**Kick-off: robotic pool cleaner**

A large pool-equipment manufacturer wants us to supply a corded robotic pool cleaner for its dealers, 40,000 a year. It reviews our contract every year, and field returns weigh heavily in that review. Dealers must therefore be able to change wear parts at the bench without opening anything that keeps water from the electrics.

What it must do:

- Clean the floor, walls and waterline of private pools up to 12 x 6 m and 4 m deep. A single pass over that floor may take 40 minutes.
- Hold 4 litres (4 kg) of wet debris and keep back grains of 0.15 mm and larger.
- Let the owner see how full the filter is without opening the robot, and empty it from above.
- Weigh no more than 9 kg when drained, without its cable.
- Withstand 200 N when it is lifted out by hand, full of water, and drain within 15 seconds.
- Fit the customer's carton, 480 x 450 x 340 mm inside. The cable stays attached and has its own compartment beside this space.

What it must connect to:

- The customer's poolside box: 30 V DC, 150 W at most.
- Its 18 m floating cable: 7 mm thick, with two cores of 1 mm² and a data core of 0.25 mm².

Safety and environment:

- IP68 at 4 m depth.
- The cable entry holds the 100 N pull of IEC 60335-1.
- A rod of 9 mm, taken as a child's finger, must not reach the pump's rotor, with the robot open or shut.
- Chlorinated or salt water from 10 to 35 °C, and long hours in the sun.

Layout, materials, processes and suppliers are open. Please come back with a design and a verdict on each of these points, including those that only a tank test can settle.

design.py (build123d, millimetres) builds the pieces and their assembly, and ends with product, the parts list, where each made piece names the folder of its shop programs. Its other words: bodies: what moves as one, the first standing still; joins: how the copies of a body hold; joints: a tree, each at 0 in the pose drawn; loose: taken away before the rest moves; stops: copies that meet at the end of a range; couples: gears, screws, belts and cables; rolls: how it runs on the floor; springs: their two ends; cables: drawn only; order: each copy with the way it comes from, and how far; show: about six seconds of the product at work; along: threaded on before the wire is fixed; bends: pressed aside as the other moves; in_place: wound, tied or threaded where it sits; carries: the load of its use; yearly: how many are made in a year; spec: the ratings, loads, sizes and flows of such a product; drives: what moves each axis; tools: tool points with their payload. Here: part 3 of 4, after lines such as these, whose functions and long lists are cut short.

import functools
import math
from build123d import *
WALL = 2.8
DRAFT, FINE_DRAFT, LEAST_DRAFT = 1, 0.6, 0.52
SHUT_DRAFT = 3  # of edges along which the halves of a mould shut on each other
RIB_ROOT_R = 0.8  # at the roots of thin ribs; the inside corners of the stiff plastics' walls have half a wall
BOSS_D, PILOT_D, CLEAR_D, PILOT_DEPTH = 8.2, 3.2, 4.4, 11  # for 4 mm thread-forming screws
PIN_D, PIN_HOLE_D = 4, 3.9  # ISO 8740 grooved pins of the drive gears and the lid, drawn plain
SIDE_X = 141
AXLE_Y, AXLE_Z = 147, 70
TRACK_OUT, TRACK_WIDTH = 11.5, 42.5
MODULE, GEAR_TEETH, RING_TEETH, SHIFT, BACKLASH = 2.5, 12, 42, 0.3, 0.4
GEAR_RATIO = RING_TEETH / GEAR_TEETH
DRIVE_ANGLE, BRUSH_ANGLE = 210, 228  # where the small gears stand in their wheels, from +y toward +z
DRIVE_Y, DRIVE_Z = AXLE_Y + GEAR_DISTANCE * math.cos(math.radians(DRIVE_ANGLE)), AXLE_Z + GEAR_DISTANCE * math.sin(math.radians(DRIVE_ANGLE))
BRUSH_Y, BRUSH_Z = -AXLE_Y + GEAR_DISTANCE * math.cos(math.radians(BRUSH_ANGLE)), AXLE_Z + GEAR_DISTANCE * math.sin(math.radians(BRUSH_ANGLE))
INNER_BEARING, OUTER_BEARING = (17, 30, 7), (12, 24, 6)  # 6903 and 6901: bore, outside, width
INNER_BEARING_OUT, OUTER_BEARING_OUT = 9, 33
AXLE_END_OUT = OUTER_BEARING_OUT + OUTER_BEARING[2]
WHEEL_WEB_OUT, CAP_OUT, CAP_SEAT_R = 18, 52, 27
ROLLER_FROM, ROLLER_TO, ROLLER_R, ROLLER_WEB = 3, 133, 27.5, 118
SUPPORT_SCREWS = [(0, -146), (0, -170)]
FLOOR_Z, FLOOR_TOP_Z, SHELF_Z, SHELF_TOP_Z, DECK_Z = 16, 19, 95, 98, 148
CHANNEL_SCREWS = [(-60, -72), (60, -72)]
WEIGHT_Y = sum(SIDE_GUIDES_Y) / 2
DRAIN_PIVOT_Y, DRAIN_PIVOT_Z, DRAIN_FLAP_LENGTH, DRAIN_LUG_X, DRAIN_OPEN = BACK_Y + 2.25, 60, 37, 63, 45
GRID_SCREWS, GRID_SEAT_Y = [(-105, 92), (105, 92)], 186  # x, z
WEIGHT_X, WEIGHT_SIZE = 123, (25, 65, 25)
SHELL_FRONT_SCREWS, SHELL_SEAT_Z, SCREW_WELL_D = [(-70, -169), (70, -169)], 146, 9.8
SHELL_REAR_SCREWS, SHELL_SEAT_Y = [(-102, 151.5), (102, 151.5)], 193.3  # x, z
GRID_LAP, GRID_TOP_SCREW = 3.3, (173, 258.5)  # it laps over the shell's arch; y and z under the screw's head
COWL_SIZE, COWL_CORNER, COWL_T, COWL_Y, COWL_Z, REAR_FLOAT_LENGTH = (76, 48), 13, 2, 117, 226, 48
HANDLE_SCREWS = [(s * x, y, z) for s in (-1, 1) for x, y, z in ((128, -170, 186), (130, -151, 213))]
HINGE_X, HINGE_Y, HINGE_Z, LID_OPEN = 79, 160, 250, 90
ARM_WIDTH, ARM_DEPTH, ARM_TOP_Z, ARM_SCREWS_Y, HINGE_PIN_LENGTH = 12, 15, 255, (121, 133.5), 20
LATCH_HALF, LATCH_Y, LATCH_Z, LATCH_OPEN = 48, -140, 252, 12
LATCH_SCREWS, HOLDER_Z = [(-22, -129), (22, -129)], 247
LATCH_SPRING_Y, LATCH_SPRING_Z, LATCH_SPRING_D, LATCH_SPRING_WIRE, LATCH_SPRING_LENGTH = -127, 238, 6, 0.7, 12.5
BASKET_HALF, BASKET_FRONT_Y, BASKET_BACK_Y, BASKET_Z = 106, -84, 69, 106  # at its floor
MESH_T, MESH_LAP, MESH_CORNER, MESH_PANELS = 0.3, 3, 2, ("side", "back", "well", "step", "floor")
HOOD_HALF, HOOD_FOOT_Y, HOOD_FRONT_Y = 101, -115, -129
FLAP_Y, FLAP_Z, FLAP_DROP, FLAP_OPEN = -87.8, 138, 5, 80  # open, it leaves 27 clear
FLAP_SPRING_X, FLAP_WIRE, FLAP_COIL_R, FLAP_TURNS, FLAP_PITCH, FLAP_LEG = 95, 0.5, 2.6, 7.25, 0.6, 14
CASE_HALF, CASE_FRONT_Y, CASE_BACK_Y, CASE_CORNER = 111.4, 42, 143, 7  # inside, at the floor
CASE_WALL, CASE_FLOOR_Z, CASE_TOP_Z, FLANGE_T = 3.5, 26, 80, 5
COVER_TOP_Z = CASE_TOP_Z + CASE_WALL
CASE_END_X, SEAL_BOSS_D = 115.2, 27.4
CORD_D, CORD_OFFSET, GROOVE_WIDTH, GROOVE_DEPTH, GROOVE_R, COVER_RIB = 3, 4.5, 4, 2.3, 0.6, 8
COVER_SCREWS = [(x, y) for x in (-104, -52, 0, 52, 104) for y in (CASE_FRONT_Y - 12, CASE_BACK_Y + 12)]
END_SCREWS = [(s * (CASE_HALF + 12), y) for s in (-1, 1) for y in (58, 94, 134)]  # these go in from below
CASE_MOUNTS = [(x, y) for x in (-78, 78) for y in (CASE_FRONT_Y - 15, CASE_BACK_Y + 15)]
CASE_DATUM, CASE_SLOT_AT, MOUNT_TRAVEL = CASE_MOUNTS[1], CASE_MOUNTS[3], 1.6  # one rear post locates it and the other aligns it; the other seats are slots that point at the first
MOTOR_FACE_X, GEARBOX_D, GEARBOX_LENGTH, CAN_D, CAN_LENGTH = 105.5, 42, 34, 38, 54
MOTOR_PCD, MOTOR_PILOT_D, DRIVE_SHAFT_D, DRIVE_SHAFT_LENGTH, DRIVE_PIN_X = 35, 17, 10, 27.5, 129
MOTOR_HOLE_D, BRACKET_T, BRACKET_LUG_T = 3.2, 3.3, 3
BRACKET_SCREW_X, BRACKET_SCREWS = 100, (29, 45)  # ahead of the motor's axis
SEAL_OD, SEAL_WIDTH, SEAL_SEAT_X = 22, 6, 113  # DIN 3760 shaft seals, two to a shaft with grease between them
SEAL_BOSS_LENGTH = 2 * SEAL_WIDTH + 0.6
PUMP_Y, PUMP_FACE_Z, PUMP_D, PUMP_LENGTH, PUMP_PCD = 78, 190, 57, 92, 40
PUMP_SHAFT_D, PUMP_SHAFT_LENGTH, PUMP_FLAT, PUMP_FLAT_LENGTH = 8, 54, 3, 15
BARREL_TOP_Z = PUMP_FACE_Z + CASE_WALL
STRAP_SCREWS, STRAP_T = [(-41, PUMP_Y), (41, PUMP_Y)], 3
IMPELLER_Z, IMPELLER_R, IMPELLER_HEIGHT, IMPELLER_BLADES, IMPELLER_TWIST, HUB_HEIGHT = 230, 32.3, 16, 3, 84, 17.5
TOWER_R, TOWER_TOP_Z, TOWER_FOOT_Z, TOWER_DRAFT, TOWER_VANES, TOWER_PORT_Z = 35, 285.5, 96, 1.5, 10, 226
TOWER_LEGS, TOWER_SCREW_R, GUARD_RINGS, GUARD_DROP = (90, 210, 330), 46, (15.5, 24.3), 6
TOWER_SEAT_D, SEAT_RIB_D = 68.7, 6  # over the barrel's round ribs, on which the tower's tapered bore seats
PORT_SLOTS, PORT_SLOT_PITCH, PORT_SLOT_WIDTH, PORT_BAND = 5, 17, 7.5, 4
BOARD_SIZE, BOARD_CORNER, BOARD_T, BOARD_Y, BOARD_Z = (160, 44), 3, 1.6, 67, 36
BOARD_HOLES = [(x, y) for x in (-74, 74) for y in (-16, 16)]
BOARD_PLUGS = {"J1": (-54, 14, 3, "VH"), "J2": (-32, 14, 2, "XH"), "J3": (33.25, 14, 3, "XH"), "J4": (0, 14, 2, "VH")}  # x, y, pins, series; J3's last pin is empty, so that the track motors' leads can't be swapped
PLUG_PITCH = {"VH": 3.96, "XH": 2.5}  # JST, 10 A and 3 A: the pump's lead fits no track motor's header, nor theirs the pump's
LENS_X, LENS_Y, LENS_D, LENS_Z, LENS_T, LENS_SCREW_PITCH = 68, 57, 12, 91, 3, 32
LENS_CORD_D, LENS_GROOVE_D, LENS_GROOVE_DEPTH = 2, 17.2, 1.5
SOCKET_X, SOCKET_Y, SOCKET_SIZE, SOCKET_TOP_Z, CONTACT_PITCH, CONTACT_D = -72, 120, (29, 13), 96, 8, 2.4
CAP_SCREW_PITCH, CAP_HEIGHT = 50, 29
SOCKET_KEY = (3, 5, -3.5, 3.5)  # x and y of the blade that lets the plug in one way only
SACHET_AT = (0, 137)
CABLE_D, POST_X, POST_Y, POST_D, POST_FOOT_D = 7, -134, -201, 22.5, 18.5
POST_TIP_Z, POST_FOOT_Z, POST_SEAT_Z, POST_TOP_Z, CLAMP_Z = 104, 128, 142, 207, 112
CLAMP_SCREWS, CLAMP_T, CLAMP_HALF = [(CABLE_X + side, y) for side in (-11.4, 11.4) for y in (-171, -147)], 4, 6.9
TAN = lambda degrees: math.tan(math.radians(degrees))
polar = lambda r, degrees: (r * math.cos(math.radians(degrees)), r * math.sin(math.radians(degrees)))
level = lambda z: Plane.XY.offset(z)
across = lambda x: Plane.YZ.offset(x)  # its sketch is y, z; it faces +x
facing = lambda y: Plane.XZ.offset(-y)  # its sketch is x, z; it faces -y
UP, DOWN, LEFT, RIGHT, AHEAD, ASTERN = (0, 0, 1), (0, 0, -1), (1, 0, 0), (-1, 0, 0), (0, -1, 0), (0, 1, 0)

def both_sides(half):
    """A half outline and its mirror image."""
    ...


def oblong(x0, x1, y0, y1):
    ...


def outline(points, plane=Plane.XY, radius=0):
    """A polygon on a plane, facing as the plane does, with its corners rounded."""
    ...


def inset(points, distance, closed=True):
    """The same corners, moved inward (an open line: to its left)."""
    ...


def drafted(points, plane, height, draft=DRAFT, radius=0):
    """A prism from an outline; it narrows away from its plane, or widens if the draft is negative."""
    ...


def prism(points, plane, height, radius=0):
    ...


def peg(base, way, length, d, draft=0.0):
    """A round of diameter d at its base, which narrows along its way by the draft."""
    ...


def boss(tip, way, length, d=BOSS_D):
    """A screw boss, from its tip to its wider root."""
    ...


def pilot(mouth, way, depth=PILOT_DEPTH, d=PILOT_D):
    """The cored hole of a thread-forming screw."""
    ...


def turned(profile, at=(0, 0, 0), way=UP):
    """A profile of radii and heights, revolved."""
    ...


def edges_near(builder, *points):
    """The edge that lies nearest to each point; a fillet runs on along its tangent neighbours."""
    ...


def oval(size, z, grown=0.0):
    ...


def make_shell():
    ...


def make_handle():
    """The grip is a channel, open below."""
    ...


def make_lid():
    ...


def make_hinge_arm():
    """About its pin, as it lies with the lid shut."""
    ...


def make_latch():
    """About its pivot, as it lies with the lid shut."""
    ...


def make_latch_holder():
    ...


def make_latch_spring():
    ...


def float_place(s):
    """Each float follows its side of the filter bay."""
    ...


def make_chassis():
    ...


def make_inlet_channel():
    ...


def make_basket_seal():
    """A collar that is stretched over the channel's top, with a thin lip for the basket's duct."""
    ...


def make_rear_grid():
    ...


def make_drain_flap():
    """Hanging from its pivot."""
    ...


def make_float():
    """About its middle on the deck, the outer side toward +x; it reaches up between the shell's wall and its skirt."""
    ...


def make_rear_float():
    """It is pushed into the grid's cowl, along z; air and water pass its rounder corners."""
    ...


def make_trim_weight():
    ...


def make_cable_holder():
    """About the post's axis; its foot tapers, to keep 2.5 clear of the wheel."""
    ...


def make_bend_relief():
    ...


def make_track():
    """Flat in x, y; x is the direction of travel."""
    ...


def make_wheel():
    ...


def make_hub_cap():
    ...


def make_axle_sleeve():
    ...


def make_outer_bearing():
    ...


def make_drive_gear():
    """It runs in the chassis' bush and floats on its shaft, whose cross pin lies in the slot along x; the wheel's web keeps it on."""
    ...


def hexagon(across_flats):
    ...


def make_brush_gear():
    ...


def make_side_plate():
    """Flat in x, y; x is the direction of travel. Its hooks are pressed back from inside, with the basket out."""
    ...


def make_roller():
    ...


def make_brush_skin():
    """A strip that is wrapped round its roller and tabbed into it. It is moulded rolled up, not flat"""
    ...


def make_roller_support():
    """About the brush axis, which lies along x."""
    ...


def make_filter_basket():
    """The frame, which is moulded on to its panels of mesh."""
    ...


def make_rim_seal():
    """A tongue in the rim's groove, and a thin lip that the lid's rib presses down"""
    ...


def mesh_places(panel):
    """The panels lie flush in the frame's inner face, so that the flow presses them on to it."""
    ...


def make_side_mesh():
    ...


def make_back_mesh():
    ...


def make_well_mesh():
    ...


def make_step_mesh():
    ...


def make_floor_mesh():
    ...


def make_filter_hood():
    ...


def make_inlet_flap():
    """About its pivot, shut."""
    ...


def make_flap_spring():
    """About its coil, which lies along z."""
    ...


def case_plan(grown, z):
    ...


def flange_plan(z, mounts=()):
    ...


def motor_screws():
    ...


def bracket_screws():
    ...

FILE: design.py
def seal_bore(s):
    """All that pierces the case's end: it takes the bracket's spigot from inside and the seals from outside."""
    return peg((s * CASE_END_X, DRIVE_Y, DRIVE_Z), (-s, 0, 0), CASE_END_X - CASE_HALF + 1, SEAL_OD)


def seal_boss(at, way):
    r, end = SEAL_OD / 2, SEAL_BOSS_LENGTH
    return turned([(r, 0), (r, 2 * SEAL_WIDTH), (r + 0.3, end), (SEAL_BOSS_D / 2 - 0.2, end), (SEAL_BOSS_D / 2, 0)], at, way)


def mount_slot(at, z, width):
    """A slot that lets the case and the chassis shrink differently."""
    toward = math.degrees(math.atan2(at[1] - CASE_DATUM[1], at[0] - CASE_DATUM[0]))
    return Location(at, toward) * oval((width + MOUNT_TRAVEL, width), z)


def make_block_case():
    under = CASE_TOP_Z - FLANGE_T
    socket = [(BOSS_D / 2 + 0.7, 3), (BOSS_D / 2 + 0.13, 2.2), (BOSS_D / 2 + 0.08, 0)]  # radius and depth below the flange; its mouth comes first
    lean = (CASE_TOP_Z - CASE_FLOOR_Z) * TAN(LEAST_DRAFT)
    with BuildPart() as case:
        loft([outline(oblong(-CASE_END_X, CASE_END_X, CASE_FRONT_Y - grown, CASE_BACK_Y + grown), level(z), CASE_CORNER + CASE_WALL) for z, grown in ((CASE_FLOOR_Z - CASE_WALL, CASE_WALL - 0.5), (under, CASE_WALL + lean))], ruled=True)
        extrude(flange_plan(under, CASE_MOUNTS), amount=FLANGE_T, dir=UP)
        fillet(edges_near(case, (0, CASE_FRONT_Y - CASE_WALL, under)), CASE_WALL / 2)
        add([boss((x, y, CASE_TOP_Z - PILOT_DEPTH - 1), UP, 8) for x, y in COVER_SCREWS])
        for x, y in COVER_SCREWS + [(x + side, y) for x, y in CASE_MOUNTS for side in (-5.2, 5.2)]:  # gussets under the ears
            wall_y = CASE_FRONT_Y - 2 if y < PUMP_Y else CASE_BACK_Y + 2
            tip_y = wall_y + math.copysign(7.5, y - wall_y)
            gusset = prism([(wall_y, under + 1), (tip_y, under + 1), (tip_y - math.copysign(0.2, y - wall_y), under - 6), (wall_y, under - 15)], across(x - 2), 4)
            add(gusset & drafted(oblong(x - 1.1, x + 1.1, 0, 200), level(under + 1), -17, FINE_DRAFT))
        # sockets for the rear posts, one round and one long
        add([peg((x, y, under), DOWN, 3, 13, 2) for x, y in (CASE_DATUM, CASE_SLOT_AT)])
        add(turned([*socket, (0, 0), (0, 3)], (*CASE_DATUM, under), DOWN), mode=Mode.SUBTRACT)
        loft([mount_slot(CASE_SLOT_AT, under - depth, 2 * r) for r, depth in socket], ruled=True, mode=Mode.SUBTRACT)
        extrude([mount_slot(at, under, CLEAR_D) for at in CASE_MOUNTS if at != CASE_DATUM], amount=FLANGE_T, dir=UP, mode=Mode.SUBTRACT)
        loft([case_plan(0, CASE_FLOOR_Z), case_plan(lean, CASE_TOP_Z)], ruled=True, mode=Mode.SUBTRACT)
        fillet(edges_near(case, (0, CASE_FRONT_Y, CASE_FLOOR_Z)), CASE_WALL / 2)
        fillet(edges_near(case, (0, CASE_FRONT_Y, CASE_TOP_Z)), RIB_ROOT_R)  # leads the cover's lip in, and clears its root
        extrude(case_plan(CORD_OFFSET + GROOVE_WIDTH / 2, CASE_TOP_Z) - case_plan(CORD_OFFSET - GROOVE_WIDTH / 2, CASE_TOP_Z), amount=GROOVE_DEPTH, dir=DOWN, mode=Mode.SUBTRACT)
        fillet(case.edges(Select.LAST).group_by(Axis.Z)[0], GROOVE_R)
        add([pilot((x, y, CASE_TOP_Z), DOWN, 13) for x, y in COVER_SCREWS] + [peg((x, y, under), UP, FLANGE_T, CLEAR_D) for x, y in [CASE_DATUM, *END_SCREWS]], mode=Mode.SUBTRACT)
        for s in (-1, 1):
            add(seal_boss((s * SEAL_SEAT_X, DRIVE_Y, DRIVE_Z), (s, 0, 0)))
            fillet(edges_near(case, (s * CASE_END_X, DRIVE_Y, DRIVE_Z + SEAL_BOSS_D / 2)), CASE_WALL / 2)
            add(seal_bore(s), mode=Mode.SUBTRACT)
            saddle = drafted(oblong(s * 40 - 1.2, s * 40 + 1.2, DRIVE_Y - 18, DRIVE_Y + 18), level(CASE_FLOOR_Z), DRIVE_Z - CASE_FLOOR_Z - 11)
            add(saddle - peg((0, DRIVE_Y, DRIVE_Z), (s, 0, 0), 60, CAN_D + 0.3))
        seat = DRIVE_Z - BRACKET_LUG_T / 2  # blind bosses for the motor brackets
        add([boss((x, y, seat), DOWN, seat - CASE_FLOOR_Z) for x, y in bracket_screws()])
        add([pilot((x, y, seat), DOWN, seat - CASE_FLOOR_Z) for x, y in bracket_screws()], mode=Mode.SUBTRACT)
        well = Plane((*SACHET_AT, CASE_FLOOR_Z))  # for the drying sachet
        add(drafted(oblong(-13, 13, -4.5, 4.5), well, 12) - drafted(oblong(-10.8, 10.8, -2.3, 2.3), well, 12, -FINE_DRAFT))
        add([boss((x, BOARD_Y + y, BOARD_Z), DOWN, BOARD_Z - CASE_FLOOR_Z, 6.4) for x, y in BOARD_HOLES])
        add([pilot((x, BOARD_Y + y, BOARD_Z), DOWN, BOARD_Z - CASE_FLOOR_Z, 2.3) for x, y in BOARD_HOLES], mode=Mode.SUBTRACT)
    return case.part


def tower_screws():
    return [(x, PUMP_Y + y) for x, y in (polar(TOWER_SCREW_R, a) for a in TOWER_LEGS)]


def cap_screws():
    return [(SOCKET_X + s * CAP_SCREW_PITCH / 2, SOCKET_Y) for s in (-1, 1)]


def lens_screws():
    return [(LENS_X + s * LENS_SCREW_PITCH / 2, LENS_Y) for s in (-1, 1)]


def cover_underside_screws():
    return END_SCREWS + STRAP_SCREWS


def make_block_cover():
    """No screw passes through it into the dry room."""
    barrel_r = PUMP_D / 2 + 1.5
    socket = Pos(SOCKET_X, SOCKET_Y)
    with BuildPart() as cover:
        extrude(flange_plan(CASE_TOP_Z), amount=CASE_WALL, dir=UP)
        extrude(case_plan(0.2, CASE_TOP_Z) - case_plan(-1.8, CASE_TOP_Z), amount=2.5, dir=DOWN)  # lip that locates it
        fillet(cover.edges(Select.LAST).filter_by(Plane.XY).group_by(Axis.Z)[-1], RIB_ROOT_R)
        # rib that holds it flat over the O-ring
        loft([case_plan(CORD_OFFSET + 1.4, COVER_TOP_Z), case_plan(CORD_OFFSET + 1.2, COVER_TOP_Z + COVER_RIB)], ruled=True)
        loft([case_plan(CORD_OFFSET - 1.4, COVER_TOP_Z), case_plan(CORD_OFFSET - 1.2, COVER_TOP_Z + COVER_RIB)], ruled=True, mode=Mode.SUBTRACT)
        fillet(edges_near(cover, *[(0, CASE_FRONT_Y - CORD_OFFSET + side, COVER_TOP_Z) for side in (-1.4, 1.4)]), 1.4)
        add([drafted(oblong(math.copysign(CASE_HALF + CORD_OFFSET, x), x, y - 1.2, y + 1.2), level(COVER_TOP_Z), COVER_RIB - 1) for x, y in END_SCREWS])
        # barrel of the pump motor, with two dowels that take its torque
        add(peg((0, PUMP_Y, BARREL_TOP_Z), DOWN, BARREL_TOP_Z - COVER_TOP_Z, 2 * barrel_r + 6, -DRAFT))
        with Locations((0, PUMP_Y)), PolarLocations((TOWER_SEAT_D - SEAT_RIB_D) / 2, len(TOWER_LEGS), TOWER_LEGS[0]):  # ribs that centre the tower round the impeller
            add(peg((0, 0, BARREL_TOP_Z), DOWN, BARREL_TOP_Z - COVER_TOP_Z, SEAT_RIB_D, -DRAFT))
        fillet(cover.edges(Select.NEW).sort_by(SortBy.LENGTH)[-2 * len(TOWER_LEGS):], CASE_WALL)
        add(peg((0, PUMP_Y, PUMP_FACE_Z), DOWN, PUMP_FACE_Z - CASE_TOP_Z, 2 * barrel_r, -DRAFT), mode=Mode.SUBTRACT)
        add(seal_boss((0, PUMP_Y, BARREL_TOP_Z), UP))
        fillet(edges_near(cover, (0, PUMP_Y + barrel_r + 5, COVER_TOP_Z), (barrel_r, PUMP_Y, PUMP_FACE_Z), (SEAL_BOSS_D / 2, PUMP_Y, BARREL_TOP_Z)), CASE_WALL / 2)
        add(peg((0, PUMP_Y, PUMP_FACE_Z), UP, CASE_WALL, MOTOR_PILOT_D), mode=Mode.SUBTRACT)
        add([peg((0, PUMP_Y + s * PUMP_PCD / 2, PUMP_FACE_Z), DOWN, 5, 3.2, 3) for s in (-1, 1)])
        for (x, y), top in [(at, TOWER_FOOT_Z) for at in tower_screws()] + [(at, SOCKET_TOP_Z) for at in cap_screws()]:
            add(boss((x, y, top), DOWN, top - COVER_TOP_Z))
            fillet(edges_near(cover, (x, y + BOSS_D / 2, COVER_TOP_Z)), RIB_ROOT_R)
            add(pilot((x, y, top), DOWN, top - COVER_TOP_Z), mode=Mode.SUBTRACT)
        add([boss((x, y, CASE_TOP_Z + PILOT_DEPTH + 4), DOWN, PILOT_DEPTH + 2) for x, y in cover_underside_screws()])
        add([pilot((x, y, CASE_TOP_Z), UP, PILOT_DEPTH + 1) for x, y in cover_underside_screws()], mode=Mode.SUBTRACT)
        # oval wall of the socket
        loft([socket * oval(SOCKET_SIZE, COVER_TOP_Z, 2.7), socket * oval(SOCKET_SIZE, SOCKET_TOP_Z, 2.5)], ruled=True)
        fillet(edges_near(cover, (SOCKET_X, SOCKET_Y + SOCKET_SIZE[1] / 2 + 2.7, COVER_TOP_Z)), RIB_ROOT_R)
        loft([socket * oval(SOCKET_SIZE, COVER_TOP_Z), socket * oval(SOCKET_SIZE, SOCKET_TOP_Z, 0.13)], ruled=True, mode=Mode.SUBTRACT)
        add([peg((SOCKET_X + k * CONTACT_PITCH, SOCKET_Y, CASE_TOP_Z), UP, CASE_WALL, CONTACT_D) for k in (-1, 0, 1)], mode=Mode.SUBTRACT)
        # collar of the light window, with the seat of its O-ring
        add([boss((x, y, LENS_Z), DOWN, LENS_Z - COVER_TOP_Z, d) for (x, y), d in [((LENS_X, LENS_Y), LENS_GROOVE_D + 3.8), *[(at, 6.4) for at in lens_screws()]]])
        fillet(cover.edges(Select.LAST).group_by(Axis.Z)[0], RIB_ROOT_R)
        add([pilot((x, y, LENS_Z), DOWN, LENS_Z - COVER_TOP_Z, 2.3) for x, y in lens_screws()], mode=Mode.SUBTRACT)
        add([pilot((LENS_X, LENS_Y, LENS_Z), DOWN, depth, d) for depth, d in ((LENS_Z - CASE_TOP_Z, LENS_D + 0.3), (LENS_GROOVE_DEPTH, LENS_GROOVE_D))], mode=Mode.SUBTRACT)
        add([peg((x, y, CASE_TOP_Z), UP, CASE_WALL, CLEAR_D) for x, y in COVER_SCREWS], mode=Mode.SUBTRACT)
    return cover.part


def make_light_window():
    """A clear plate that is screwed down on an O-ring round its spigot."""
    r = LENS_D / 2
    with BuildPart() as window:
        extrude(oval((LENS_SCREW_PITCH + 9, LENS_GROOVE_D + 3.8), 0), amount=LENS_T, dir=UP)
        revolve(outline([(r, 0), (r, -2.5), (r - 0.5, -3), (r - 1.7, -3), (r - 1.8, 0)], Plane.XZ), Axis.Z)
        add([peg((x - LENS_X, 0, 0), UP, LENS_T, MOTOR_HOLE_D) for x, _ in lens_screws()], mode=Mode.SUBTRACT)
    return window.part


def make_connector_cap():
    roof = CAP_HEIGHT - 12
    with BuildPart() as cap:
        extrude(oval((CAP_SCREW_PITCH + 12, 19), 0), amount=3, dir=UP)
        loft([oval(SOCKET_SIZE, 3, 2.9), oval(SOCKET_SIZE, roof + 3, 2.6)], ruled=True)
        loft([oval(SOCKET_SIZE, 0, 0.4), oval(SOCKET_SIZE, roof, 0.15)], ruled=True, mode=Mode.SUBTRACT)
        add(peg((0, 0, roof + 3), UP, CAP_HEIGHT - roof - 3, 17.6, DRAFT))
        add(peg((0, 0, roof), UP, 12, 12), mode=Mode.SUBTRACT)  # M12 x 1.5 for the gland
        add([peg((x - SOCKET_X, 0, 0), UP, 3, CLEAR_D) for x, _ in cap_screws()], mode=Mode.SUBTRACT)
    return cap.part

def make_motor_bracket():
    """On the gearbox's face at z = 0: its spigot centres the motor in the seals' bore, and its lug, along x, takes the torque."""
    end, back, spigot = BRACKET_SCREWS[-1] + 6, BRACKET_SCREW_X - MOTOR_FACE_X, SEAL_SEAT_X - MOTOR_FACE_X
    with BuildPart() as bracket:
        add(peg((0, 0, 0), UP, BRACKET_T, GEARBOX_D, DRAFT))
        add(drafted(oblong(0, end + 0.2, -6, 6), Plane.XY, BRACKET_T))
        add(turned([(0, 0), (SEAL_OD / 2 - 0.05, 0), (SEAL_OD / 2 - 0.05, spigot - 0.6), (SEAL_OD / 2 - 0.5, spigot), (0, spigot)]))
        lug = BRACKET_LUG_T / 2 - back * TAN(LEAST_DRAFT)
        add(drafted(oblong(GEARBOX_D / 2 + 1, end, -lug, lug), Plane.XY, back - 5, LEAST_DRAFT))
        add([peg((0, 0, 0), UP, spigot, MOTOR_PILOT_D, -FINE_DRAFT), *[peg((x, y, 0), UP, BRACKET_T, MOTOR_HOLE_D) for x, y in motor_screws()]], mode=Mode.SUBTRACT)
        add([peg((x, -BRACKET_LUG_T, back), ASTERN, 2 * BRACKET_LUG_T, CLEAR_D) for x in BRACKET_SCREWS], mode=Mode.SUBTRACT)
    return bracket.part


def strap_profile(sunk=0.0):
    """The top of the pump strap, x and z from the cover's underside."""
    top, end = PUMP_FACE_Z - PUMP_LENGTH - CASE_TOP_Z, STRAP_SCREWS[1][0] + 6
    return inset(both_sides([(end, 0), (29.5, 0), (26, top)]), sunk, closed=False)


def make_pump_strap():
    """About the pump's axis: it holds the motor up against the barrel's top and centres its tail."""
    top = strap_profile()[2][1]
    with BuildPart() as strap:
        add(prism([*strap_profile(), *reversed(strap_profile(STRAP_T))], facing(9), 18) & drafted(oblong(-50, 50, -8.5, 8.5), level(-STRAP_T), 25))
        add(peg((0, 0, top - STRAP_T), UP, STRAP_T, 36, DRAFT))
        add([peg((0, 0, top), DOWN, STRAP_T, 26.3, DRAFT), *[peg((x, 0, 0), DOWN, STRAP_T, CLEAR_D) for x, _ in STRAP_SCREWS]], mode=Mode.SUBTRACT)
    return strap.part


def tower_cone(depth=0.0):
    """It flares a little toward the foot."""
    height = TOWER_TOP_Z - TOWER_FOOT_Z
    side = [(TOWER_R - depth + height * f * TAN(TOWER_DRAFT * (1 + f) / 2), -height * f) for f in (0, 0.3, 0.5, 0.75, 1)]
    return turned([(0, 0), *side, (0, -height)], (0, 0, TOWER_TOP_Z))


def tower_ports():
    """Water enters under the impeller, between the legs, through slots too narrow for a child's finger."""
    sill = BARREL_TOP_Z - PORT_BAND
    arch = prism(both_sides([(30, TOWER_FOOT_Z - 1), (26, sill)]), facing(-12), 45)
    edge = [(PORT_SLOT_WIDTH / 2 - (z - BARREL_TOP_Z) * TAN(SHUT_DRAFT), z) for z in (sill - 2, TOWER_PORT_Z)]
    slot = prism(both_sides(edge), facing(-28), 14) & drafted(oblong(-10, 10, -TOWER_R - 1.2, 0), level(TOWER_PORT_Z), -45, -SHUT_DRAFT)
    port = arch.fuse(*[Rot(0, 0, PORT_SLOT_PITCH * (k - (PORT_SLOTS - 1) / 2)) * slot for k in range(PORT_SLOTS)])
    return [Rot(0, 0, a + 150) * port for a in TOWER_LEGS]


def make_outlet_tower():
    """About the pump's axis."""
    with BuildPart() as tower:
        add(tower_cone())
        with PolarLocations(0, len(TOWER_LEGS), TOWER_LEGS[0] + 150):  # bands that tie the bars between the slots
            add(peg((0, 0, BARREL_TOP_Z), DOWN, PORT_BAND, 2 * TOWER_R + 10, -DRAFT) & prism(oblong(-26, 26, -60, -12), level(0), BARREL_TOP_Z))
        with PolarLocations(TOWER_SCREW_R - 5, len(TOWER_LEGS), TOWER_LEGS[0]):
            add(prism(oblong(-5, 10, -7, 7), level(TOWER_FOOT_Z), 3, 3))
        add(tower_cone(2.4), mode=Mode.SUBTRACT)
        add(tower_ports(), mode=Mode.SUBTRACT)
        add(turned([(TOWER_R - 5, 0), (TOWER_R - 1, 0), (TOWER_R - 1, -2.5), (TOWER_R - 5, -2.5)], (0, 0, TOWER_TOP_Z)))
        with PolarLocations(0, TOWER_VANES):  # vanes that straighten the jet and keep fingers out
            add(drafted(oblong(4, TOWER_R - 1, -0.9, 0.9), level(TOWER_TOP_Z), -20, FINE_DRAFT))
        add([turned([(r - 0.9, -GUARD_DROP), (r + 0.9, -GUARD_DROP), (r + 0.7, -20), (r - 0.7, -20)], (0, 0, TOWER_TOP_Z)) for r in GUARD_RINGS])  # guard rings, which leave 7.5 at most
        add(turned([(0, 0), (5.8, 0), (5.55, -20), (3.85, -20), (3.6, -2), (0, -2)], (0, 0, TOWER_TOP_Z)))
        add([peg((x, y - PUMP_Y, TOWER_FOOT_Z), UP, 3, CLEAR_D) for x, y in tower_screws()], mode=Mode.SUBTRACT)
    return tower.part


def twisted(start, end, r0, r1):
    """A sector between two angles, swept along the blades' helix."""
    arcs = [Edge.make_three_point_arc(*[polar(r, a) for a in (start, (start + end) / 2, end)]) for r in (r0, r1)]
    sector = Face(Wire([*arcs, *[Edge.make_line(polar(r0, a), polar(r1, a)) for a in (start, end)]]))
    return Solid.extrude_linear_with_rotation(sector, (0, 0, 0), (0, 0, IMPELLER_HEIGHT), IMPELLER_TWIST)


def make_impeller():
    """Left-handed: turning anticlockwise as seen from above, it throws the water up and presses itself on to the shaft."""
    depth = PUMP_FACE_Z + PUMP_SHAFT_LENGTH - IMPELLER_Z
    blade = Solid.extrude_linear_with_rotation(outline([(5, -0.9), (IMPELLER_R - 0.2, -3.4), (IMPELLER_R - 0.2, 3.4), (5, 0.9)]), (0, 0, 0), (0, 0, IMPELLER_HEIGHT), IMPELLER_TWIST)
    blade &= prism([(0, 0), polar(70, 0), polar(70, IMPELLER_TWIST)], level(-1), IMPELLER_HEIGHT + 2)  # blunt edges
    with BuildPart() as impeller:
        add(turned([(0, -0.5), (7.1, -0.5), (6.92, HUB_HEIGHT), (0, HUB_HEIGHT)]))
        with PolarLocations(0, IMPELLER_BLADES):
            add(blade.mirror(Plane.XZ))
        add(peg((0, 0, 0), UP, HUB_HEIGHT, MOTOR_HOLE_D), mode=Mode.SUBTRACT)
        add(peg((0, 0, -0.5), UP, depth + 0.5, PUMP_SHAFT_D + 0.4, LEAST_DRAFT) & drafted(oblong(-5, PUMP_FLAT + 0.2, -5, 5), level(-0.5), depth + 0.5, LEAST_DRAFT), mode=Mode.SUBTRACT)
    return impeller.part


def make_control_board():
    with BuildPart() as board:
        with BuildSketch():
            RectangleRounded(*BOARD_SIZE, BOARD_CORNER)
            with Locations(BOARD_HOLES):
                Circle(1.6, mode=Mode.SUBTRACT)
        extrude(amount=BOARD_T)
    return board.part


# ---------------------------------------------------------------- Bought parts
def pan_head(d, length, head_d, head_h, tip):
    """A cross-recessed screw under whose head z is 0."""
    with BuildPart() as screw:
        r = head_d / 2
        revolve(outline([(0, -length), (d / 2 - 0.4 * tip, -length), (d / 2, tip - length), (d / 2, 0), (r, 0), (r, 0.55 * head_h), (0.67 * r, head_h), (0, head_h)], Plane.XZ), Axis.Z)
        with BuildSketch(level(head_h)):
            Rectangle(d, d / 5)
            Rectangle(d / 5, d)
        extrude(amount=-0.6 * head_h, mode=Mode.SUBTRACT)
    return screw.part


def make_tapping_screw(d=4, length=12):
    return pan_head(d, length, 1.9 * d, 0.83 * d, 0.8 * d)


def make_machine_screw(d=3, length=12):
    return pan_head(d, length, {3: 5.6, 4: 8}[d], {3: 2.4, 4: 3.1}[d], 0.13 * d)


def ring(bore, outside, width):
    with BuildPart() as part:
        with BuildSketch():
            Circle(outside / 2)
            Circle(bore / 2, mode=Mode.SUBTRACT)
        extrude(amount=width)
    return part.part


def make_bearing_ring(size=INNER_BEARING, outer=True):
    bore, outside, width = size
    split = bore + (outside - bore) / 3
    return ring(split + 0.1, outside, width) if outer else ring(bore, split, width)


def make_pin(length=16):
    with BuildPart() as pin:
        Cylinder(PIN_D / 2, length, align=(Align.CENTER, Align.CENTER, Align.MIN))
        chamfer(pin.edges().filter_by(GeomType.CIRCLE), 0.4)
    return pin.part


def make_shaft_seal(shaft_d=DRIVE_SHAFT_D):
    """Its lip faces the water, at +z."""
    r, out, w = shaft_d / 2, SEAL_OD / 2, SEAL_WIDTH
    with BuildPart() as seal:
        revolve(outline([(out - 0.4, 0), (out, 0.7), (out, w), (out - 1.6, w), (out - 1.6, 2), (r + 2.1, 2), (r + 2.5, w - 0.8), (r + 1.6, w - 0.4), (r, w - 2), (r + 1.4, 2), (r + 1.5, 0)], Plane.XZ), Axis.Z)
    return seal.part


def make_drive_motor():
    """Its face is at z = 0."""
    end = -GEARBOX_LENGTH - CAN_LENGTH
    with BuildPart() as motor:
        section = [(0, end - 2), (6, end - 2), (6, end), (CAN_D / 2 - 1, end), (CAN_D / 2, end + 1), (CAN_D / 2, -GEARBOX_LENGTH), (GEARBOX_D / 2, -GEARBOX_LENGTH), (GEARBOX_D / 2, 0), (MOTOR_PILOT_D / 2 - 0.05, 0), (MOTOR_PILOT_D / 2 - 0.05, 4), (DRIVE_SHAFT_D / 2 + 0.05, 4), (DRIVE_SHAFT_D / 2 + 0.05, -12), (0, -12)]
        revolve(outline(section, Plane.XZ), Axis.Z)
        add([peg((x, y, 0), DOWN, 8, 3) for x, y in motor_screws()], mode=Mode.SUBTRACT)
        with Locations((13, 0, end), (-13, 0, end)):
            Box(0.6, 4, 6)  # terminals
    return motor.part


def make_drive_shaft():
    with BuildPart() as shaft:
        add(peg((0, 0, -12), UP, DRIVE_SHAFT_LENGTH + 12, DRIVE_SHAFT_D))
        chamfer(shaft.edges().sort_by(Axis.Z)[-1], 0.8)
        add(peg((-6, 0, DRIVE_PIN_X - MOTOR_FACE_X), LEFT, 12, PIN_D), mode=Mode.SUBTRACT)
    return shaft.part


def make_pump_motor():
    with BuildPart() as motor:
        section = [(0, -PUMP_LENGTH - 3), (12, -PUMP_LENGTH - 3), (13, -PUMP_LENGTH), (PUMP_D / 2 - 2, -PUMP_LENGTH), (PUMP_D / 2, 2 - PUMP_LENGTH), (PUMP_D / 2, -1), (PUMP_D / 2 - 1, 0), (MOTOR_PILOT_D / 2 - 0.05, 0), (MOTOR_PILOT_D / 2 - 0.05, 3), (PUMP_SHAFT_D / 2 + 0.05, 3), (PUMP_SHAFT_D / 2 + 0.05, -30), (0, -30)]
        revolve(outline(section, Plane.XZ), Axis.Z)
        add([peg((0, s * PUMP_PCD / 2, 0), DOWN, 8, 3.3) for s in (-1, 1)], mode=Mode.SUBTRACT)  # its M4 holes, at the core of their thread
        with Locations((0, 20, -PUMP_LENGTH), (0, -20, -PUMP_LENGTH)):
            Box(4.8, 0.8, 12)  # terminals
    return motor.part


def make_pump_shaft():
    with BuildPart() as shaft:
        add(peg((0, 0, -30), UP, PUMP_SHAFT_LENGTH + 30, PUMP_SHAFT_D))
        chamfer(shaft.edges().sort_by(Axis.Z)[-1], 0.5)
        add(prism(oblong(PUMP_FLAT, 6, -5, 5), level(PUMP_SHAFT_LENGTH), -PUMP_FLAT_LENGTH), mode=Mode.SUBTRACT)
        add(peg((0, 0, PUMP_SHAFT_LENGTH), DOWN, 11, 3), mode=Mode.SUBTRACT)
    return shaft.part


def make_case_o_ring():
    path = case_plan(CORD_OFFSET, 0).outer_wire()
    with BuildPart() as cord:
        with BuildSketch(Plane(path @ 0, z_dir=path % 0)):
            Circle(CORD_D / 2)
        sweep(path=path)
    return cord.part


def make_window_o_ring():
    with BuildPart() as cord:
        Torus((LENS_D + LENS_CORD_D) / 2, LENS_CORD_D / 2)
    return cord.part


def make_socket():
    with BuildPart() as socket:
        extrude(oval(SOCKET_SIZE, 0), amount=3, dir=UP)
        add([peg((k * CONTACT_PITCH, 0, -CASE_WALL - 3), UP, 20, CONTACT_D) for k in (-1, 0, 1)])
        add(prism(oblong(*SOCKET_KEY), level(3), 13))
    return socket.part


def make_plug():
    with BuildPart() as plug:
        extrude(oval(SOCKET_SIZE, 0, -1), amount=SOCKET_TOP_Z + CAP_HEIGHT - 12 - COVER_TOP_Z - 3, dir=UP)
        for z in (2, 6):  # ribs that seal in the oval wall
            extrude(oval(SOCKET_SIZE, z, 1), amount=1.5, dir=UP)
        add([peg((k * CONTACT_PITCH, 0, 0), UP, 12, CONTACT_D) for k in (-1, 0, 1)], mode=Mode.SUBTRACT)
        add(prism(inset(oblong(*SOCKET_KEY), -0.15), Plane.XY, 14), mode=Mode.SUBTRACT)
    return plug.part


def make_gland():
    with BuildPart() as gland:
        revolve(outline([(CABLE_D / 2, -8), (6, -8), (6, 5.5), (8.3, 5.5), (8.3, 16), (6, 22), (CABLE_D / 2, 22)], Plane.XZ), Axis.Z)
        extrude(outline(hexagon(15)) - Face(Wire.make_circle(5)), amount=3.5, dir=UP)
    return gland.part


def make_sachet():
    with BuildPart() as sachet:
        Box(22, 5, 30, align=(Align.CENTER, Align.CENTER, Align.MIN))
        fillet(sachet.edges(), 1.5)
    return sachet.part


# ---------------------------------------------------------------- Where the copies stand
def put(at, way=UP, x_dir=None):
    return Plane(origin=at, x_dir=x_dir, z_dir=way).location


def on_side(s, y, z, out=0.0, angle=0.0):
    """On an axis across the robot, out from the chassis' side s, and turned from +y toward +z."""
    return put((s * (SIDE_X + out), y, z), (s, 0, 0), (0, *polar(1, angle)))


SIDES = {"right": -1, "left": 1}
AXLES = [(s, y) for s in SIDES.values() for y in (AXLE_Y, -AXLE_Y)]
HINGE = Location((0, HINGE_Y, HINGE_Z))
OPENED = HINGE * Rot(-LID_OPEN, 0, 0) * HINGE.inverse()
opened = lambda at: tuple((OPENED * Location(at)).position)
BRUSH_PHASE = (1 - GEAR_RATIO) * BRUSH_ANGLE + 4 * 360 / GEAR_TEETH  # their teeth mesh with the front wheels', and their seams lie on the floor
brush_place = lambda s, out: on_side(s, BRUSH_Y, BRUSH_Z, out, BRUSH_PHASE)
drive_place = lambda s, x, angle=90: on_side(s, DRIVE_Y, DRIVE_Z, x - SIDE_X, angle)
FLAP_SPRING = put((FLAP_SPRING_X, FLAP_Y, FLAP_Z), RIGHT, ASTERN)
MOTOR_SCREWS = [put((s * (MOTOR_FACE_X + BRACKET_T), DRIVE_Y + y, DRIVE_Z + z), (s, 0, 0)) for s in SIDES.values() for y, z in motor_screws()]
LONG_SCREWS = [*[put((x, y, CASE_TOP_Z - FLANGE_T), DOWN) for x, y in END_SCREWS], *[put((x, y, CASE_TOP_Z)) for x, y in CASE_MOUNTS]]
SMALL_SCREWS = [*[(x, BOARD_Y + y, BOARD_Z + BOARD_T) for x, y in BOARD_HOLES], *[(x, y, LENS_Z + LENS_T) for x, y in lens_screws()]]
SCREWS = {
    "cover": [put((x, y, COVER_TOP_Z)) for x, y in COVER_SCREWS],
    "bracket": [put((x, y, DRIVE_Z + BRACKET_LUG_T / 2)) for x, y in bracket_screws()],
    "strap": [put((x, y, CASE_TOP_Z - STRAP_T), DOWN) for x, y in STRAP_SCREWS],
    "tower": [put((x, y, TOWER_FOOT_Z + 3)) for x, y in tower_screws()],
    "cap": [put((x, y, SOCKET_TOP_Z + 3)) for x, y in cap_screws()],
    "channel": [put((x, y, FLOOR_Z), DOWN) for x, y in CHANNEL_SCREWS],
    "support": [put((x, y, SHELF_TOP_Z)) for x, y in SUPPORT_SCREWS],
    "clamp": [put((x, y, CLAMP_Z + CLAMP_T)) for x, y in CLAMP_SCREWS],
    "brush": [brush_place(s, ROLLER_WEB + 6 - SIDE_X) for s in SIDES.values()],
    "handle": [put((x, y, z - WALL), DOWN) for x, y, z in HANDLE_SCREWS],
    "shell front": [put((x, y, SHELL_SEAT_Z + WALL)) for x, y in SHELL_FRONT_SCREWS],
    "shell rear": [put((x, SHELL_SEAT_Y + WALL, z), ASTERN) for x, z in SHELL_REAR_SCREWS],
    "grid": [put((x, GRID_SEAT_Y + 3, z), ASTERN) for x, z in GRID_SCREWS] + [put((0, *GRID_TOP_SCREW), ASTERN)],
    "arm": [OPENED * put((s * HINGE_X, y, ARM_TOP_Z - 3), DOWN) for s in SIDES.values() for y in ARM_SCREWS_Y],
    "latch": [OPENED * put((x, y, HOLDER_Z - 3), DOWN) for x, y in LATCH_SCREWS],
}
SCREW_JOBS = [job for job, places in SCREWS.items() for _ in places]
screws = lambda job: [f"Screw 4x12-{k + 1}" for k, each in enumerate(SCREW_JOBS) if each == job]
copies = lambda name, count: [f"{name}-{k + 1}" for k in range(count)]

if __name__ == "__main__":
    track, wheel, hub_cap, axle_sleeve, outer_bearing, side_plate = make_track(), make_wheel(), make_hub_cap(), make_axle_sleeve(), make_outer_bearing(), make_side_plate()
    drive_gear, brush_gear, roller, brush_skin, hinge_arm, float_block = make_drive_gear(), make_brush_gear(), make_roller(), make_brush_skin(), make_hinge_arm(), make_float()
    side_mesh, back_mesh, well_mesh, step_mesh, trim_weight = make_side_mesh(), make_back_mesh(), make_well_mesh(), make_step_mesh(), make_trim_weight()
    motor_bracket, drive_motor, drive_shaft, drive_seal, pump_seal = make_motor_bracket(), make_drive_motor(), make_drive_shaft(), make_shaft_seal(), make_shaft_seal(PUMP_SHAFT_D)
    big_outer, big_inner, small_outer, small_inner = [make_bearing_ring(size, outer) for size in (INNER_BEARING, OUTER_BEARING) for outer in (True, False)]
    screw, long_screw, axle_screw, small_screw = make_tapping_screw(), make_tapping_screw(4, 16), make_tapping_screw(4, 25), make_tapping_screw(2.9, 9.5)
    motor_screw, weight_screw = make_machine_screw(3, 8), make_machine_screw(4, 10)
    axle_washer, drive_pin, hinge_pin = ring(5.3, 15, 1), make_pin(), make_pin(HINGE_PIN_LENGTH)
    both = SIDES.values()
    assembly = Compound(children=[
        Location() * make_chassis(),  # Chassis-1
        Location() * make_shell(),  # Shell-1
        Location() * make_handle(),  # Handle-1
        Location() * make_rear_grid(),  # Rear grid-1
        Location((0, DRAIN_PIVOT_Y, DRAIN_PIVOT_Z)) * make_drain_flap(),  # Drain flap-1
        Location() * make_inlet_channel(),  # Inlet channel-1
        Location() * make_basket_seal(),  # Basket seal-1
        *[float_place(s) * float_block for s in both],  # Float
        put((0, COWL_Y + 1, COWL_Z), ASTERN, LEFT) * make_rear_float(),  # Rear float-1
        *[Location((s * WEIGHT_X, WEIGHT_Y, FLOOR_TOP_Z)) * trim_weight for s in both],  # Trim weight
        *[put((s * WEIGHT_X, WEIGHT_Y, FLOOR_Z), DOWN) * weight_screw for s in both],  # Screw M4x10
        Location((POST_X, POST_Y, 0)) * make_cable_holder(),  # Cable holder-1
        Location((POST_X, POST_Y, 0), 30) * make_bend_relief(),  # Bend relief-1
        OPENED * make_lid(),  # Lid-1
        *[OPENED * Location((s * HINGE_X, HINGE_Y, HINGE_Z)) * hinge_arm for s in both],  # Hinge arm
        *[put((s * (HINGE_X - HINGE_PIN_LENGTH / 2), HINGE_Y, HINGE_Z), (s, 0, 0)) * hinge_pin for s in both],  # Hinge pin
        OPENED * Location((0, LATCH_Y, LATCH_Z)) * make_latch(),  # Latch-1
        OPENED * make_latch_holder(),  # Latch holder-1
        OPENED * Location((0, LATCH_SPRING_Y, LATCH_SPRING_Z)) * make_latch_spring(),  # Latch spring-1
        Location() * make_filter_basket(),  # Filter basket-1
        *[place * side_mesh for place in mesh_places("side")],  # Side mesh
        *[place * back_mesh for place in mesh_places("back")],  # Back mesh
        *[place * well_mesh for place in mesh_places("well")],  # Well mesh
        *[place * step_mesh for place in mesh_places("step")],  # Step mesh
        mesh_places("floor")[0] * make_floor_mesh(),  # Floor mesh-1
        Location() * make_rim_seal(),  # Rim seal-1
        Location() * make_filter_hood(),  # Filter hood-1
        Location((0, FLAP_Y, FLAP_Z)) * make_inlet_flap(),  # Inlet flap-1
        FLAP_SPRING * make_flap_spring(),  # Flap spring-1
        *[on_side(s, 0, AXLE_Z, TRACK_OUT) * track for s in both],  # Track
        *[on_side(s, 0, AXLE_Z) * side_plate for s in both],  # Side plate
        *[on_side(s, y, AXLE_Z) * wheel for s, y in AXLES],  # Wheel
        *[on_side(s, y, AXLE_Z, CAP_OUT) * hub_cap for s, y in AXLES],  # Hub cap
        *[on_side(s, y, AXLE_Z) * axle_sleeve for s, y in AXLES],  # Axle sleeve
        *[on_side(s, y, AXLE_Z, INNER_BEARING_OUT) * big_outer for s, y in AXLES],  # Bearing 6903 outer ring
        *[on_side(s, y, AXLE_Z, INNER_BEARING_OUT) * big_inner for s, y in AXLES],  # Bearing 6903 inner ring
        *[on_side(s, y, AXLE_Z, OUTER_BEARING_OUT) * small_outer for s, y in AXLES],  # Bearing 6901 outer ring
        *[on_side(s, y, AXLE_Z, OUTER_BEARING_OUT) * small_inner for s, y in AXLES],  # Bearing 6901 inner ring
        *[on_side(s, y, AXLE_Z, AXLE_END_OUT) * axle_washer for s, y in AXLES],  # Axle washer
        *[on_side(s, y, AXLE_Z, AXLE_END_OUT + 1) * axle_screw for s, y in AXLES],  # Screw 4x25
        *[on_side(s, y, z) * outer_bearing for y, z in ((DRIVE_Y, DRIVE_Z), (BRUSH_Y, BRUSH_Z)) for s in both],  # Outer bearing
        *[drive_place(s, SIDE_X) * drive_gear for s in both],  # Drive gear
        *[put((s * DRIVE_PIN_X, DRIVE_Y, DRIVE_Z - 8)) * drive_pin for s in both],  # Drive pin
        *[brush_place(s, 0) * brush_gear for s in both],  # Brush gear
        *[brush_place(s, -SIDE_X) * roller for s in both],  # Roller
        *[brush_place(s, -SIDE_X) * brush_skin for s in both],  # Brush skin
        Location((0, BRUSH_Y, BRUSH_Z)) * make_roller_support(),  # Roller support-1
        Location() * make_block_case(),  # Block case-1
        Location() * make_block_cover(),  # Block cover-1
        Location((0, 0, CASE_TOP_Z - GROOVE_DEPTH / 2)) * make_case_o_ring(),  # Case O-ring-1
        *[drive_place(s, MOTOR_FACE_X, 0) * drive_motor for s in both],  # Drive motor
        *[drive_place(s, MOTOR_FACE_X) * drive_shaft for s in both],  # Drive shaft
        *[drive_place(s, MOTOR_FACE_X, 180) * motor_bracket for s in both],  # Motor bracket
        *[drive_place(s, SEAL_SEAT_X + k * SEAL_WIDTH) * drive_seal for s in both for k in (0, 1)],  # Drive seal
        *[place * motor_screw for place in MOTOR_SCREWS],  # Screw M3x8
        Location((0, PUMP_Y, PUMP_FACE_Z)) * make_pump_motor(),  # Pump motor-1
        Location((0, PUMP_Y, PUMP_FACE_Z)) * make_pump_shaft(),  # Pump shaft-1
        Location((0, PUMP_Y, CASE_TOP_Z)) * make_pump_strap(),  # Pump strap-1
        *[Location((0, PUMP_Y, BARREL_TOP_Z + k * SEAL_WIDTH)) * pump_seal for k in (0, 1)],  # Pump seal
        Location((0, PUMP_Y, IMPELLER_Z)) * make_impeller(),  # Impeller-1
        Location((0, PUMP_Y, IMPELLER_Z + HUB_HEIGHT)) * make_machine_screw(),  # Screw M3x12-1
        Location((0, PUMP_Y, 0)) * make_outlet_tower(),  # Outlet tower-1
        Location((0, BOARD_Y, BOARD_Z)) * make_control_board(),  # Control board-1
        *[Location(at) * small_screw for at in SMALL_SCREWS],  # Screw 2.9x9.5
        Location((*SACHET_AT, CASE_FLOOR_Z)) * make_sachet(),  # Drying sachet-1
        Location((LENS_X, LENS_Y, LENS_Z)) * make_light_window(),  # Light window-1
        Location((LENS_X, LENS_Y, LENS_Z - LENS_GROOVE_DEPTH / 2)) * make_window_o_ring(),  # Window O-ring-1
        Location((SOCKET_X, SOCKET_Y, COVER_TOP_Z)) * make_socket(),  # Socket-1
        Location((SOCKET_X, SOCKET_Y, COVER_TOP_Z + 3)) * make_plug(),  # Plug-1
        Location((SOCKET_X, SOCKET_Y, SOCKET_TOP_Z)) * make_connector_cap(),  # Connector cap-1
        Location((SOCKET_X, SOCKET_Y, SOCKET_TOP_Z + CAP_HEIGHT)) * make_gland(),  # Cable gland-1
        *[place * long_screw for place in LONG_SCREWS],  # Screw 4x16
        *[place * screw for places in SCREWS.values() for place in places],  # Screw 4x12
    ])

BLACK, GREY, WHITE = "#1c1c1e plastic", "#47484a plastic", "white plastic"
ACETAL, FILLED, STAINLESS = "acetal (POM)", "PP-GF30", "stainless steel 316"
DRIVE_MOTOR = "planetary gear motor 42 mm, 30 V, 110 rpm, 1.2 N m, 1 A, polished stainless shaft 10 mm"
PUMP_MOTOR = "brushed DC motor 57 mm, 30 V, 60 W, 2800 rpm, 0.2 N m, 2.7 A, ball bearings, polished stainless shaft 8 mm"
made = lambda name, material, finish, **more: {name: {"folder": name.lower().replace(" ", "_"), "material": material, "finish": finish, **more}}
tapped = lambda places, d, pitch: [{"male": False, "d": d, "pitch": pitch, "from": [x, y, 0], "to": [x, y, -8]} for x, y in places]
step = lambda names, way, travel, **more: {"put": [names] if isinstance(names, str) else names, "from": list(way), "travel": travel, **more}
hinge = lambda name, at, axis=LEFT, on="frame", **more: {"name": name, "type": "hinge", "on": on, "moves": name, "at": list(at), "axis": list(axis), **more}
wire = lambda colour, *points: {"d": 1.5, "finish": f"{colour} plastic", "through": [["frame", list(at), list(way)] for at, way in points]}
WHEELS = [f"{side} {end} wheel" for side in SIDES for end in ("rear", "front")]
WHEEL_SET = ("Wheel", "Hub cap", "Bearing 6903 outer ring", "Bearing 6901 outer ring")
MESHES = [name for panel in MESH_PANELS for name in copies(f"{panel.title()} mesh", len(mesh_places(panel)))]


def header(name, pin):
    """The top of one pin of a plug on the board."""
    x, y, pins, series = BOARD_PLUGS[name]
    return (x + PLUG_PITCH[series] * (pin - (pins - 1) / 2), BOARD_Y + y, BOARD_Z + BOARD_T + 9), UP


def drive_steps(k, s):
    out = (s, 0, 0)
    return [
        {"group": f"drive motor {k}", "steps": [{"put": [f"Drive motor-{k}", f"Drive shaft-{k}"]}, step(f"Motor bracket-{k}", out, 45), step(copies("Screw M3x8", 8)[4 * k - 4:4 * k], out, 30)]},
        {"put": [f"@drive motor {k}"], "turn": {"at": [0, DRIVE_Y, DRIVE_Z], "axis": list(RIGHT), "angle": 20}, "path": [[-s * 22.5, 0, 0], [0, 0, 70]]},  # its lug is swung down on the bosses
        step(screws("bracket")[2 * k - 2:2 * k], UP, 45),
        *[step(f"Drive seal-{n}", out, 25) for n in (2 * k - 1, 2 * k)],
        step(f"Drive pin-{k}", UP, 40),  # pressed on the bench, with an anvil under the shaft
    ]


def wheel_steps(k, s):
    out, inward = (s, 0, 0), (-s, 0, 0)
    rings = lambda size: [f"Bearing {size} outer ring-{k}", f"Bearing {size} inner ring-{k}"]
    return [
        {"group": f"wheel {k}", "steps": [{"put": [f"Wheel-{k}"]}, step(rings(6903), inward, 20), step(rings(6901), out, 25)]},
        step(f"@wheel {k}", out, 45),
        step(f"Axle washer-{k}", out, 20),
        step(f"Screw 4x25-{k}", out, 40),
        step(f"Hub cap-{k}", out, 15),
    ]


product = {
    "name": "Robotic pool cleaner",
    "yearly": 40000,
    "pieces": {
        **made("Chassis", "PP", BLACK),
        **made("Shell", "ASA", "#e2601a plastic"),
        **made("Handle", "ASA", "#d2d1cf plastic"),
        **made("Rear grid", "PP", BLACK),
        **made("Drain flap", ACETAL, BLACK),  # heavier than water, so it hangs shut
        **made("Inlet channel", "PP", BLACK),
        **made("Basket seal", "TPE", "black rubber"),
        **made("Float", "foam", "#303030 plastic"),
        **made("Rear float", "foam", "#303030 plastic"),
        **made("Trim weight", STAINLESS, "stainless steel"),
        **made("Cable holder", FILLED, BLACK),
        **made("Bend relief", "TPU", "black rubber"),
        **made("Lid", "PC", "#48484c clear"),
        **made("Hinge arm", ACETAL, BLACK),
        **made("Latch", ACETAL, BLACK),
        **made("Latch holder", FILLED, BLACK),
        **made("Latch spring", "stainless steel 304", "stainless steel"),
        **made("Filter basket", "PP", BLACK),
        # woven polyester mesh of 100 micron, drawn as plain cloth: the single-stage basket, 770 cm2
        **made("Side mesh", "fabric", "#b4b4b4 plastic"),
        **made("Back mesh", "fabric", "#b4b4b4 plastic"),
        **made("Well mesh", "fabric", "#b4b4b4 plastic"),
        **made("Step mesh", "fabric", "#b4b4b4 plastic"),
        **made("Floor mesh", "fabric", "#b4b4b4 plastic"),
        **made("Rim seal", "TPE", "black rubber"),
        **made("Filter hood", "PP", "#2a2a2c plastic"),
        **made("Inlet flap", "PP", BLACK),
        **made("Flap spring", STAINLESS, "stainless steel"),
        **made("Track", "TPU", "#262628 rubber"),
        **made("Side plate", "PP", GREY),
        **made("Wheel", "PP", BLACK),
        **made("Hub cap", "PP", "#343537 plastic"),
        **made("Axle sleeve", FILLED, BLACK),
        **made("Outer bearing", ACETAL, BLACK),
        **made("Drive gear", ACETAL, WHITE),
        **made("Brush gear", ACETAL, WHITE),
        **made("Roller", "PP", GREY),
        **made("Brush skin", "TPE", "#837c79 rubber"),
        **made("Roller support", ACETAL, BLACK),
        **made("Block case", FILLED, BLACK),
        **made("Block cover", FILLED, BLACK),
        **made("Motor bracket", FILLED, BLACK),
        **made("Pump strap", FILLED, BLACK),
        **made("Impeller", FILLED, BLACK),
        **made("Outlet tower", "PP", BLACK),
        **made("Light window", "PC", "clear"),
        **made("Connector cap", FILLED, BLACK),
        **made("Control board", "FR4", "green plastic"),
        "Drive motor": {"bought": DRIVE_MOTOR, "material": "steel", "finish": "zinc steel", "grams": 480, "threads": tapped(motor_screws(), 3, 0.5)},
        "Drive shaft": {"bought": DRIVE_MOTOR, "material": STAINLESS, "finish": "stainless steel", "grams": 23},
        "Pump motor": {"bought": PUMP_MOTOR, "material": "steel", "finish": "zinc steel", "grams": 900},
        "Pump shaft": {"bought": PUMP_MOTOR, "material": STAINLESS, "finish": "stainless steel", "grams": 33, "threads": [{"male": False, "d": 3, "pitch": 0.5, "from": [0, 0, PUMP_SHAFT_LENGTH], "to": [0, 0, PUMP_SHAFT_LENGTH - 11]}]},
        "Drive seal": {"bought": "rotary shaft seal 10 x 22 x 6, type A, nbr, stainless spring, greased", "material": "rubber NBR", "finish": "black rubber", "grams": 4},
        "Pump seal": {"bought": "rotary shaft seal 8 x 22 x 6, type A, nbr, stainless spring, greased", "material": "rubber NBR", "finish": "black rubber", "grams": 4.3},
        "Case O-ring": {"bought": "O-ring 210 x 3, EPDM", "material": "rubber EPDM", "finish": "black rubber", "grams": 6},
        "Window O-ring": {"bought": "O-ring 12 x 2, EPDM", "material": "rubber EPDM", "finish": "black rubber", "grams": 0.2},
        **{f"Bearing {size} {part} ring": {"bought": f"ball bearing {size}, acetal rings, glass balls", "material": ACETAL, "finish": WHITE, "grams": grams} for size in (6903, 6901) for part, grams in (("outer", 3), ("inner", 1.5))},
        "Socket": {"bought": "sealed and keyed 3-pin socket insert, 60 V, 10 A", "material": "brass and PBT", "finish": BLACK, "grams": 4},
        "Plug": {"bought": "sealed and keyed 3-pin cable plug, 60 V, 10 A, ribbed rubber body", "material": "rubber EPDM", "finish": "black rubber", "grams": 14},
        "Cable gland": {"bought": "GLAND M12", "finish": BLACK},
        "Drying sachet": {"bought": "silica gel sachet 2 g", "material": "felt", "finish": WHITE, "grams": 2},  # beads in a non-woven bag
        "Drive pin": {"bought": "grooved pin 4 x 16, stainless A4, ISO 8740", "material": STAINLESS, "finish": "stainless steel", "grams": 1.6},
        "Hinge pin": {"bought": "grooved pin 4 x 20, stainless A4, ISO 8740", "material": STAINLESS, "finish": "stainless steel", "grams": 2},
        "Axle washer": {"bought": "large washer ISO7093 M5, 15 x 1, stainless A4", "material": STAINLESS, "finish": "stainless steel", "grams": 1.2},
        **{f"Screw {size}": {"bought": f"TAPPING {size}", "material": STAINLESS, "finish": "stainless steel"} for size in ("4x12", "4x16", "4x25", "2.9x9.5")},
        **{f"Screw {size}": {"bought": f"ISO7045 {size}", "material": STAINLESS, "finish": "stainless steel"} for size in ("M3x8", "M3x12", "M4x10")},  # each has a locking patch on its thread, drawn plain
    },
    "bodies": {
        "frame": ["Chassis-1"],
        "lid": ["Lid-1", *copies("Hinge arm", 2), *copies("Hinge pin", 2), "Latch holder-1", "Latch spring-1", *screws("arm"), *screws("latch")],
        "latch": ["Latch-1"],
        "basket": ["Filter basket-1", "Filter hood-1", *MESHES, "Rim seal-1", "Flap spring-1"],
        "inlet flap": ["Inlet flap-1"],
        "drain flap": ["Drain flap-1"],
        "impeller": ["Impeller-1", "Pump shaft-1", "Screw M3x12-1"],
        **{name: [f"{piece}-{k}" for piece in WHEEL_SET] for k, name in enumerate(WHEELS, 1)},
        **{f"{side} pinion": [f"Drive gear-{k}", f"Drive shaft-{k}", f"Drive pin-{k}"] for k, side in enumerate(SIDES, 1)},
        **{f"{side} brush": [f"Roller-{k}", f"Brush skin-{k}", f"Brush gear-{k}", screws("brush")[k - 1]] for k, side in enumerate(SIDES, 1)},
    },

    "joins": [
        *[[f"Hinge pin-{k}", f"Hinge arm-{k}", "press"] for k in (1, 2)],
        *[[f"Drive pin-{k}", f"Drive shaft-{k}", "press"] for k in (1, 2)],
        *[[name, "Block case-1", "press"] for name in copies("Drive seal", 4)],
        *[[f"Side plate-{k}", "Chassis-1", "snap"] for k in (1, 2)],
        *[[f"Brush skin-{k}", f"Roller-{k}", "snap"] for k in (1, 2)],
        *[[f"Hub cap-{k}", f"Wheel-{k}", "snap"] for k in (1, 2, 3, 4)],
        # light push fits that only locate: a bush is shut in by its gear, an outer ring by the wheel's shoulder and the axle screw
        *[[f"Outer bearing-{k}", "Chassis-1", "press"] for k in (1, 2, 3, 4)],
        *[[f"Bearing {size} outer ring-{k}", f"Wheel-{k}", "press"] for size in (6903, 6901) for k in (1, 2, 3, 4)],
        *[["Filter basket-1", name, "overmould"] for name in MESHES],
        ["Filter hood-1", "Filter basket-1", "weld"],
        ["Rim seal-1", "Filter basket-1", "press"],
        ["Rear float-1", "Rear grid-1", "press"],
        *[[name, "Block cover-1", "press"] for name in copies("Pump seal", 2)],
        ["Block cover-1", "Socket-1", "overmould"],
        ["Basket seal-1", "Inlet channel-1", "press"],
        ["Bend relief-1", "Cable holder-1", "press"],
        ["Drying sachet-1", "Block case-1", "press"],  # a soft bag, stuffed into its well
        *[[name, "Chassis-1", "press"] for name in copies("Float", 2)],
    ],
    "joints": [
        *[hinge(name, (s * (SIDE_X + OUTER_BEARING_OUT), y, AXLE_Z)) for name, (s, y) in zip(WHEELS, AXLES)],
        *[hinge(f"{side} pinion", (s * SIDE_X, DRIVE_Y, DRIVE_Z)) for side, s in SIDES.items()],
        *[hinge(f"{side} brush", (s * SIDE_X, BRUSH_Y, BRUSH_Z)) for side, s in SIDES.items()],
        hinge("impeller", (0, PUMP_Y, PUMP_FACE_Z), UP),
        hinge("lid", (HINGE_X, HINGE_Y, HINGE_Z), range=[0, LID_OPEN], after={"latch": LATCH_OPEN}, holds_by="hand"),  # swings freely: open, it leans past centre on its stop; shut, the latch holds it
        hinge("latch", opened((LATCH_HALF + 4, LATCH_Y, LATCH_Z)), RIGHT, "lid", range=[0, LATCH_OPEN]),
        {"name": "basket", "type": "slide", "on": "frame", "moves": "basket", "at": [0, 0, BASKET_Z], "axis": list(UP), "range": [0, 560], "loose": True},  # lies in its guides under the lid, and is lifted right out
        hinge("inlet flap", (HOOD_HALF - 1, FLAP_Y, FLAP_Z), RIGHT, "basket", range=[0, FLAP_OPEN], holds_by="load"),  # the flow lifts it against its spring
        hinge("drain flap", (DRAIN_LUG_X, DRAIN_PIVOT_Y, DRAIN_PIVOT_Z), range=[0, DRAIN_OPEN], holds_by="load"),
    ],
    "stops": [
        {"joint": "lid", "at": 0, "between": ["Hinge arm-1", "Shell-1"]},
        {"joint": "lid", "at": LID_OPEN, "between": ["Lid-1", "Shell-1"]},
        {"joint": "latch", "at": 0, "between": ["Latch-1", "Lid-1"]},
        {"joint": "latch", "at": LATCH_OPEN, "between": ["Latch-1", "Latch holder-1"]},
        {"joint": "inlet flap", "at": 0, "between": ["Inlet flap-1", "Filter hood-1"]},
        {"joint": "drain flap", "at": 0, "between": ["Drain flap-1", "Chassis-1"]},
        {"joint": "drain flap", "at": DRAIN_OPEN, "between": ["Drain flap-1", "Rear grid-1"]},
    ],
    "bends": [["Rim seal-1", "Lid-1"]],
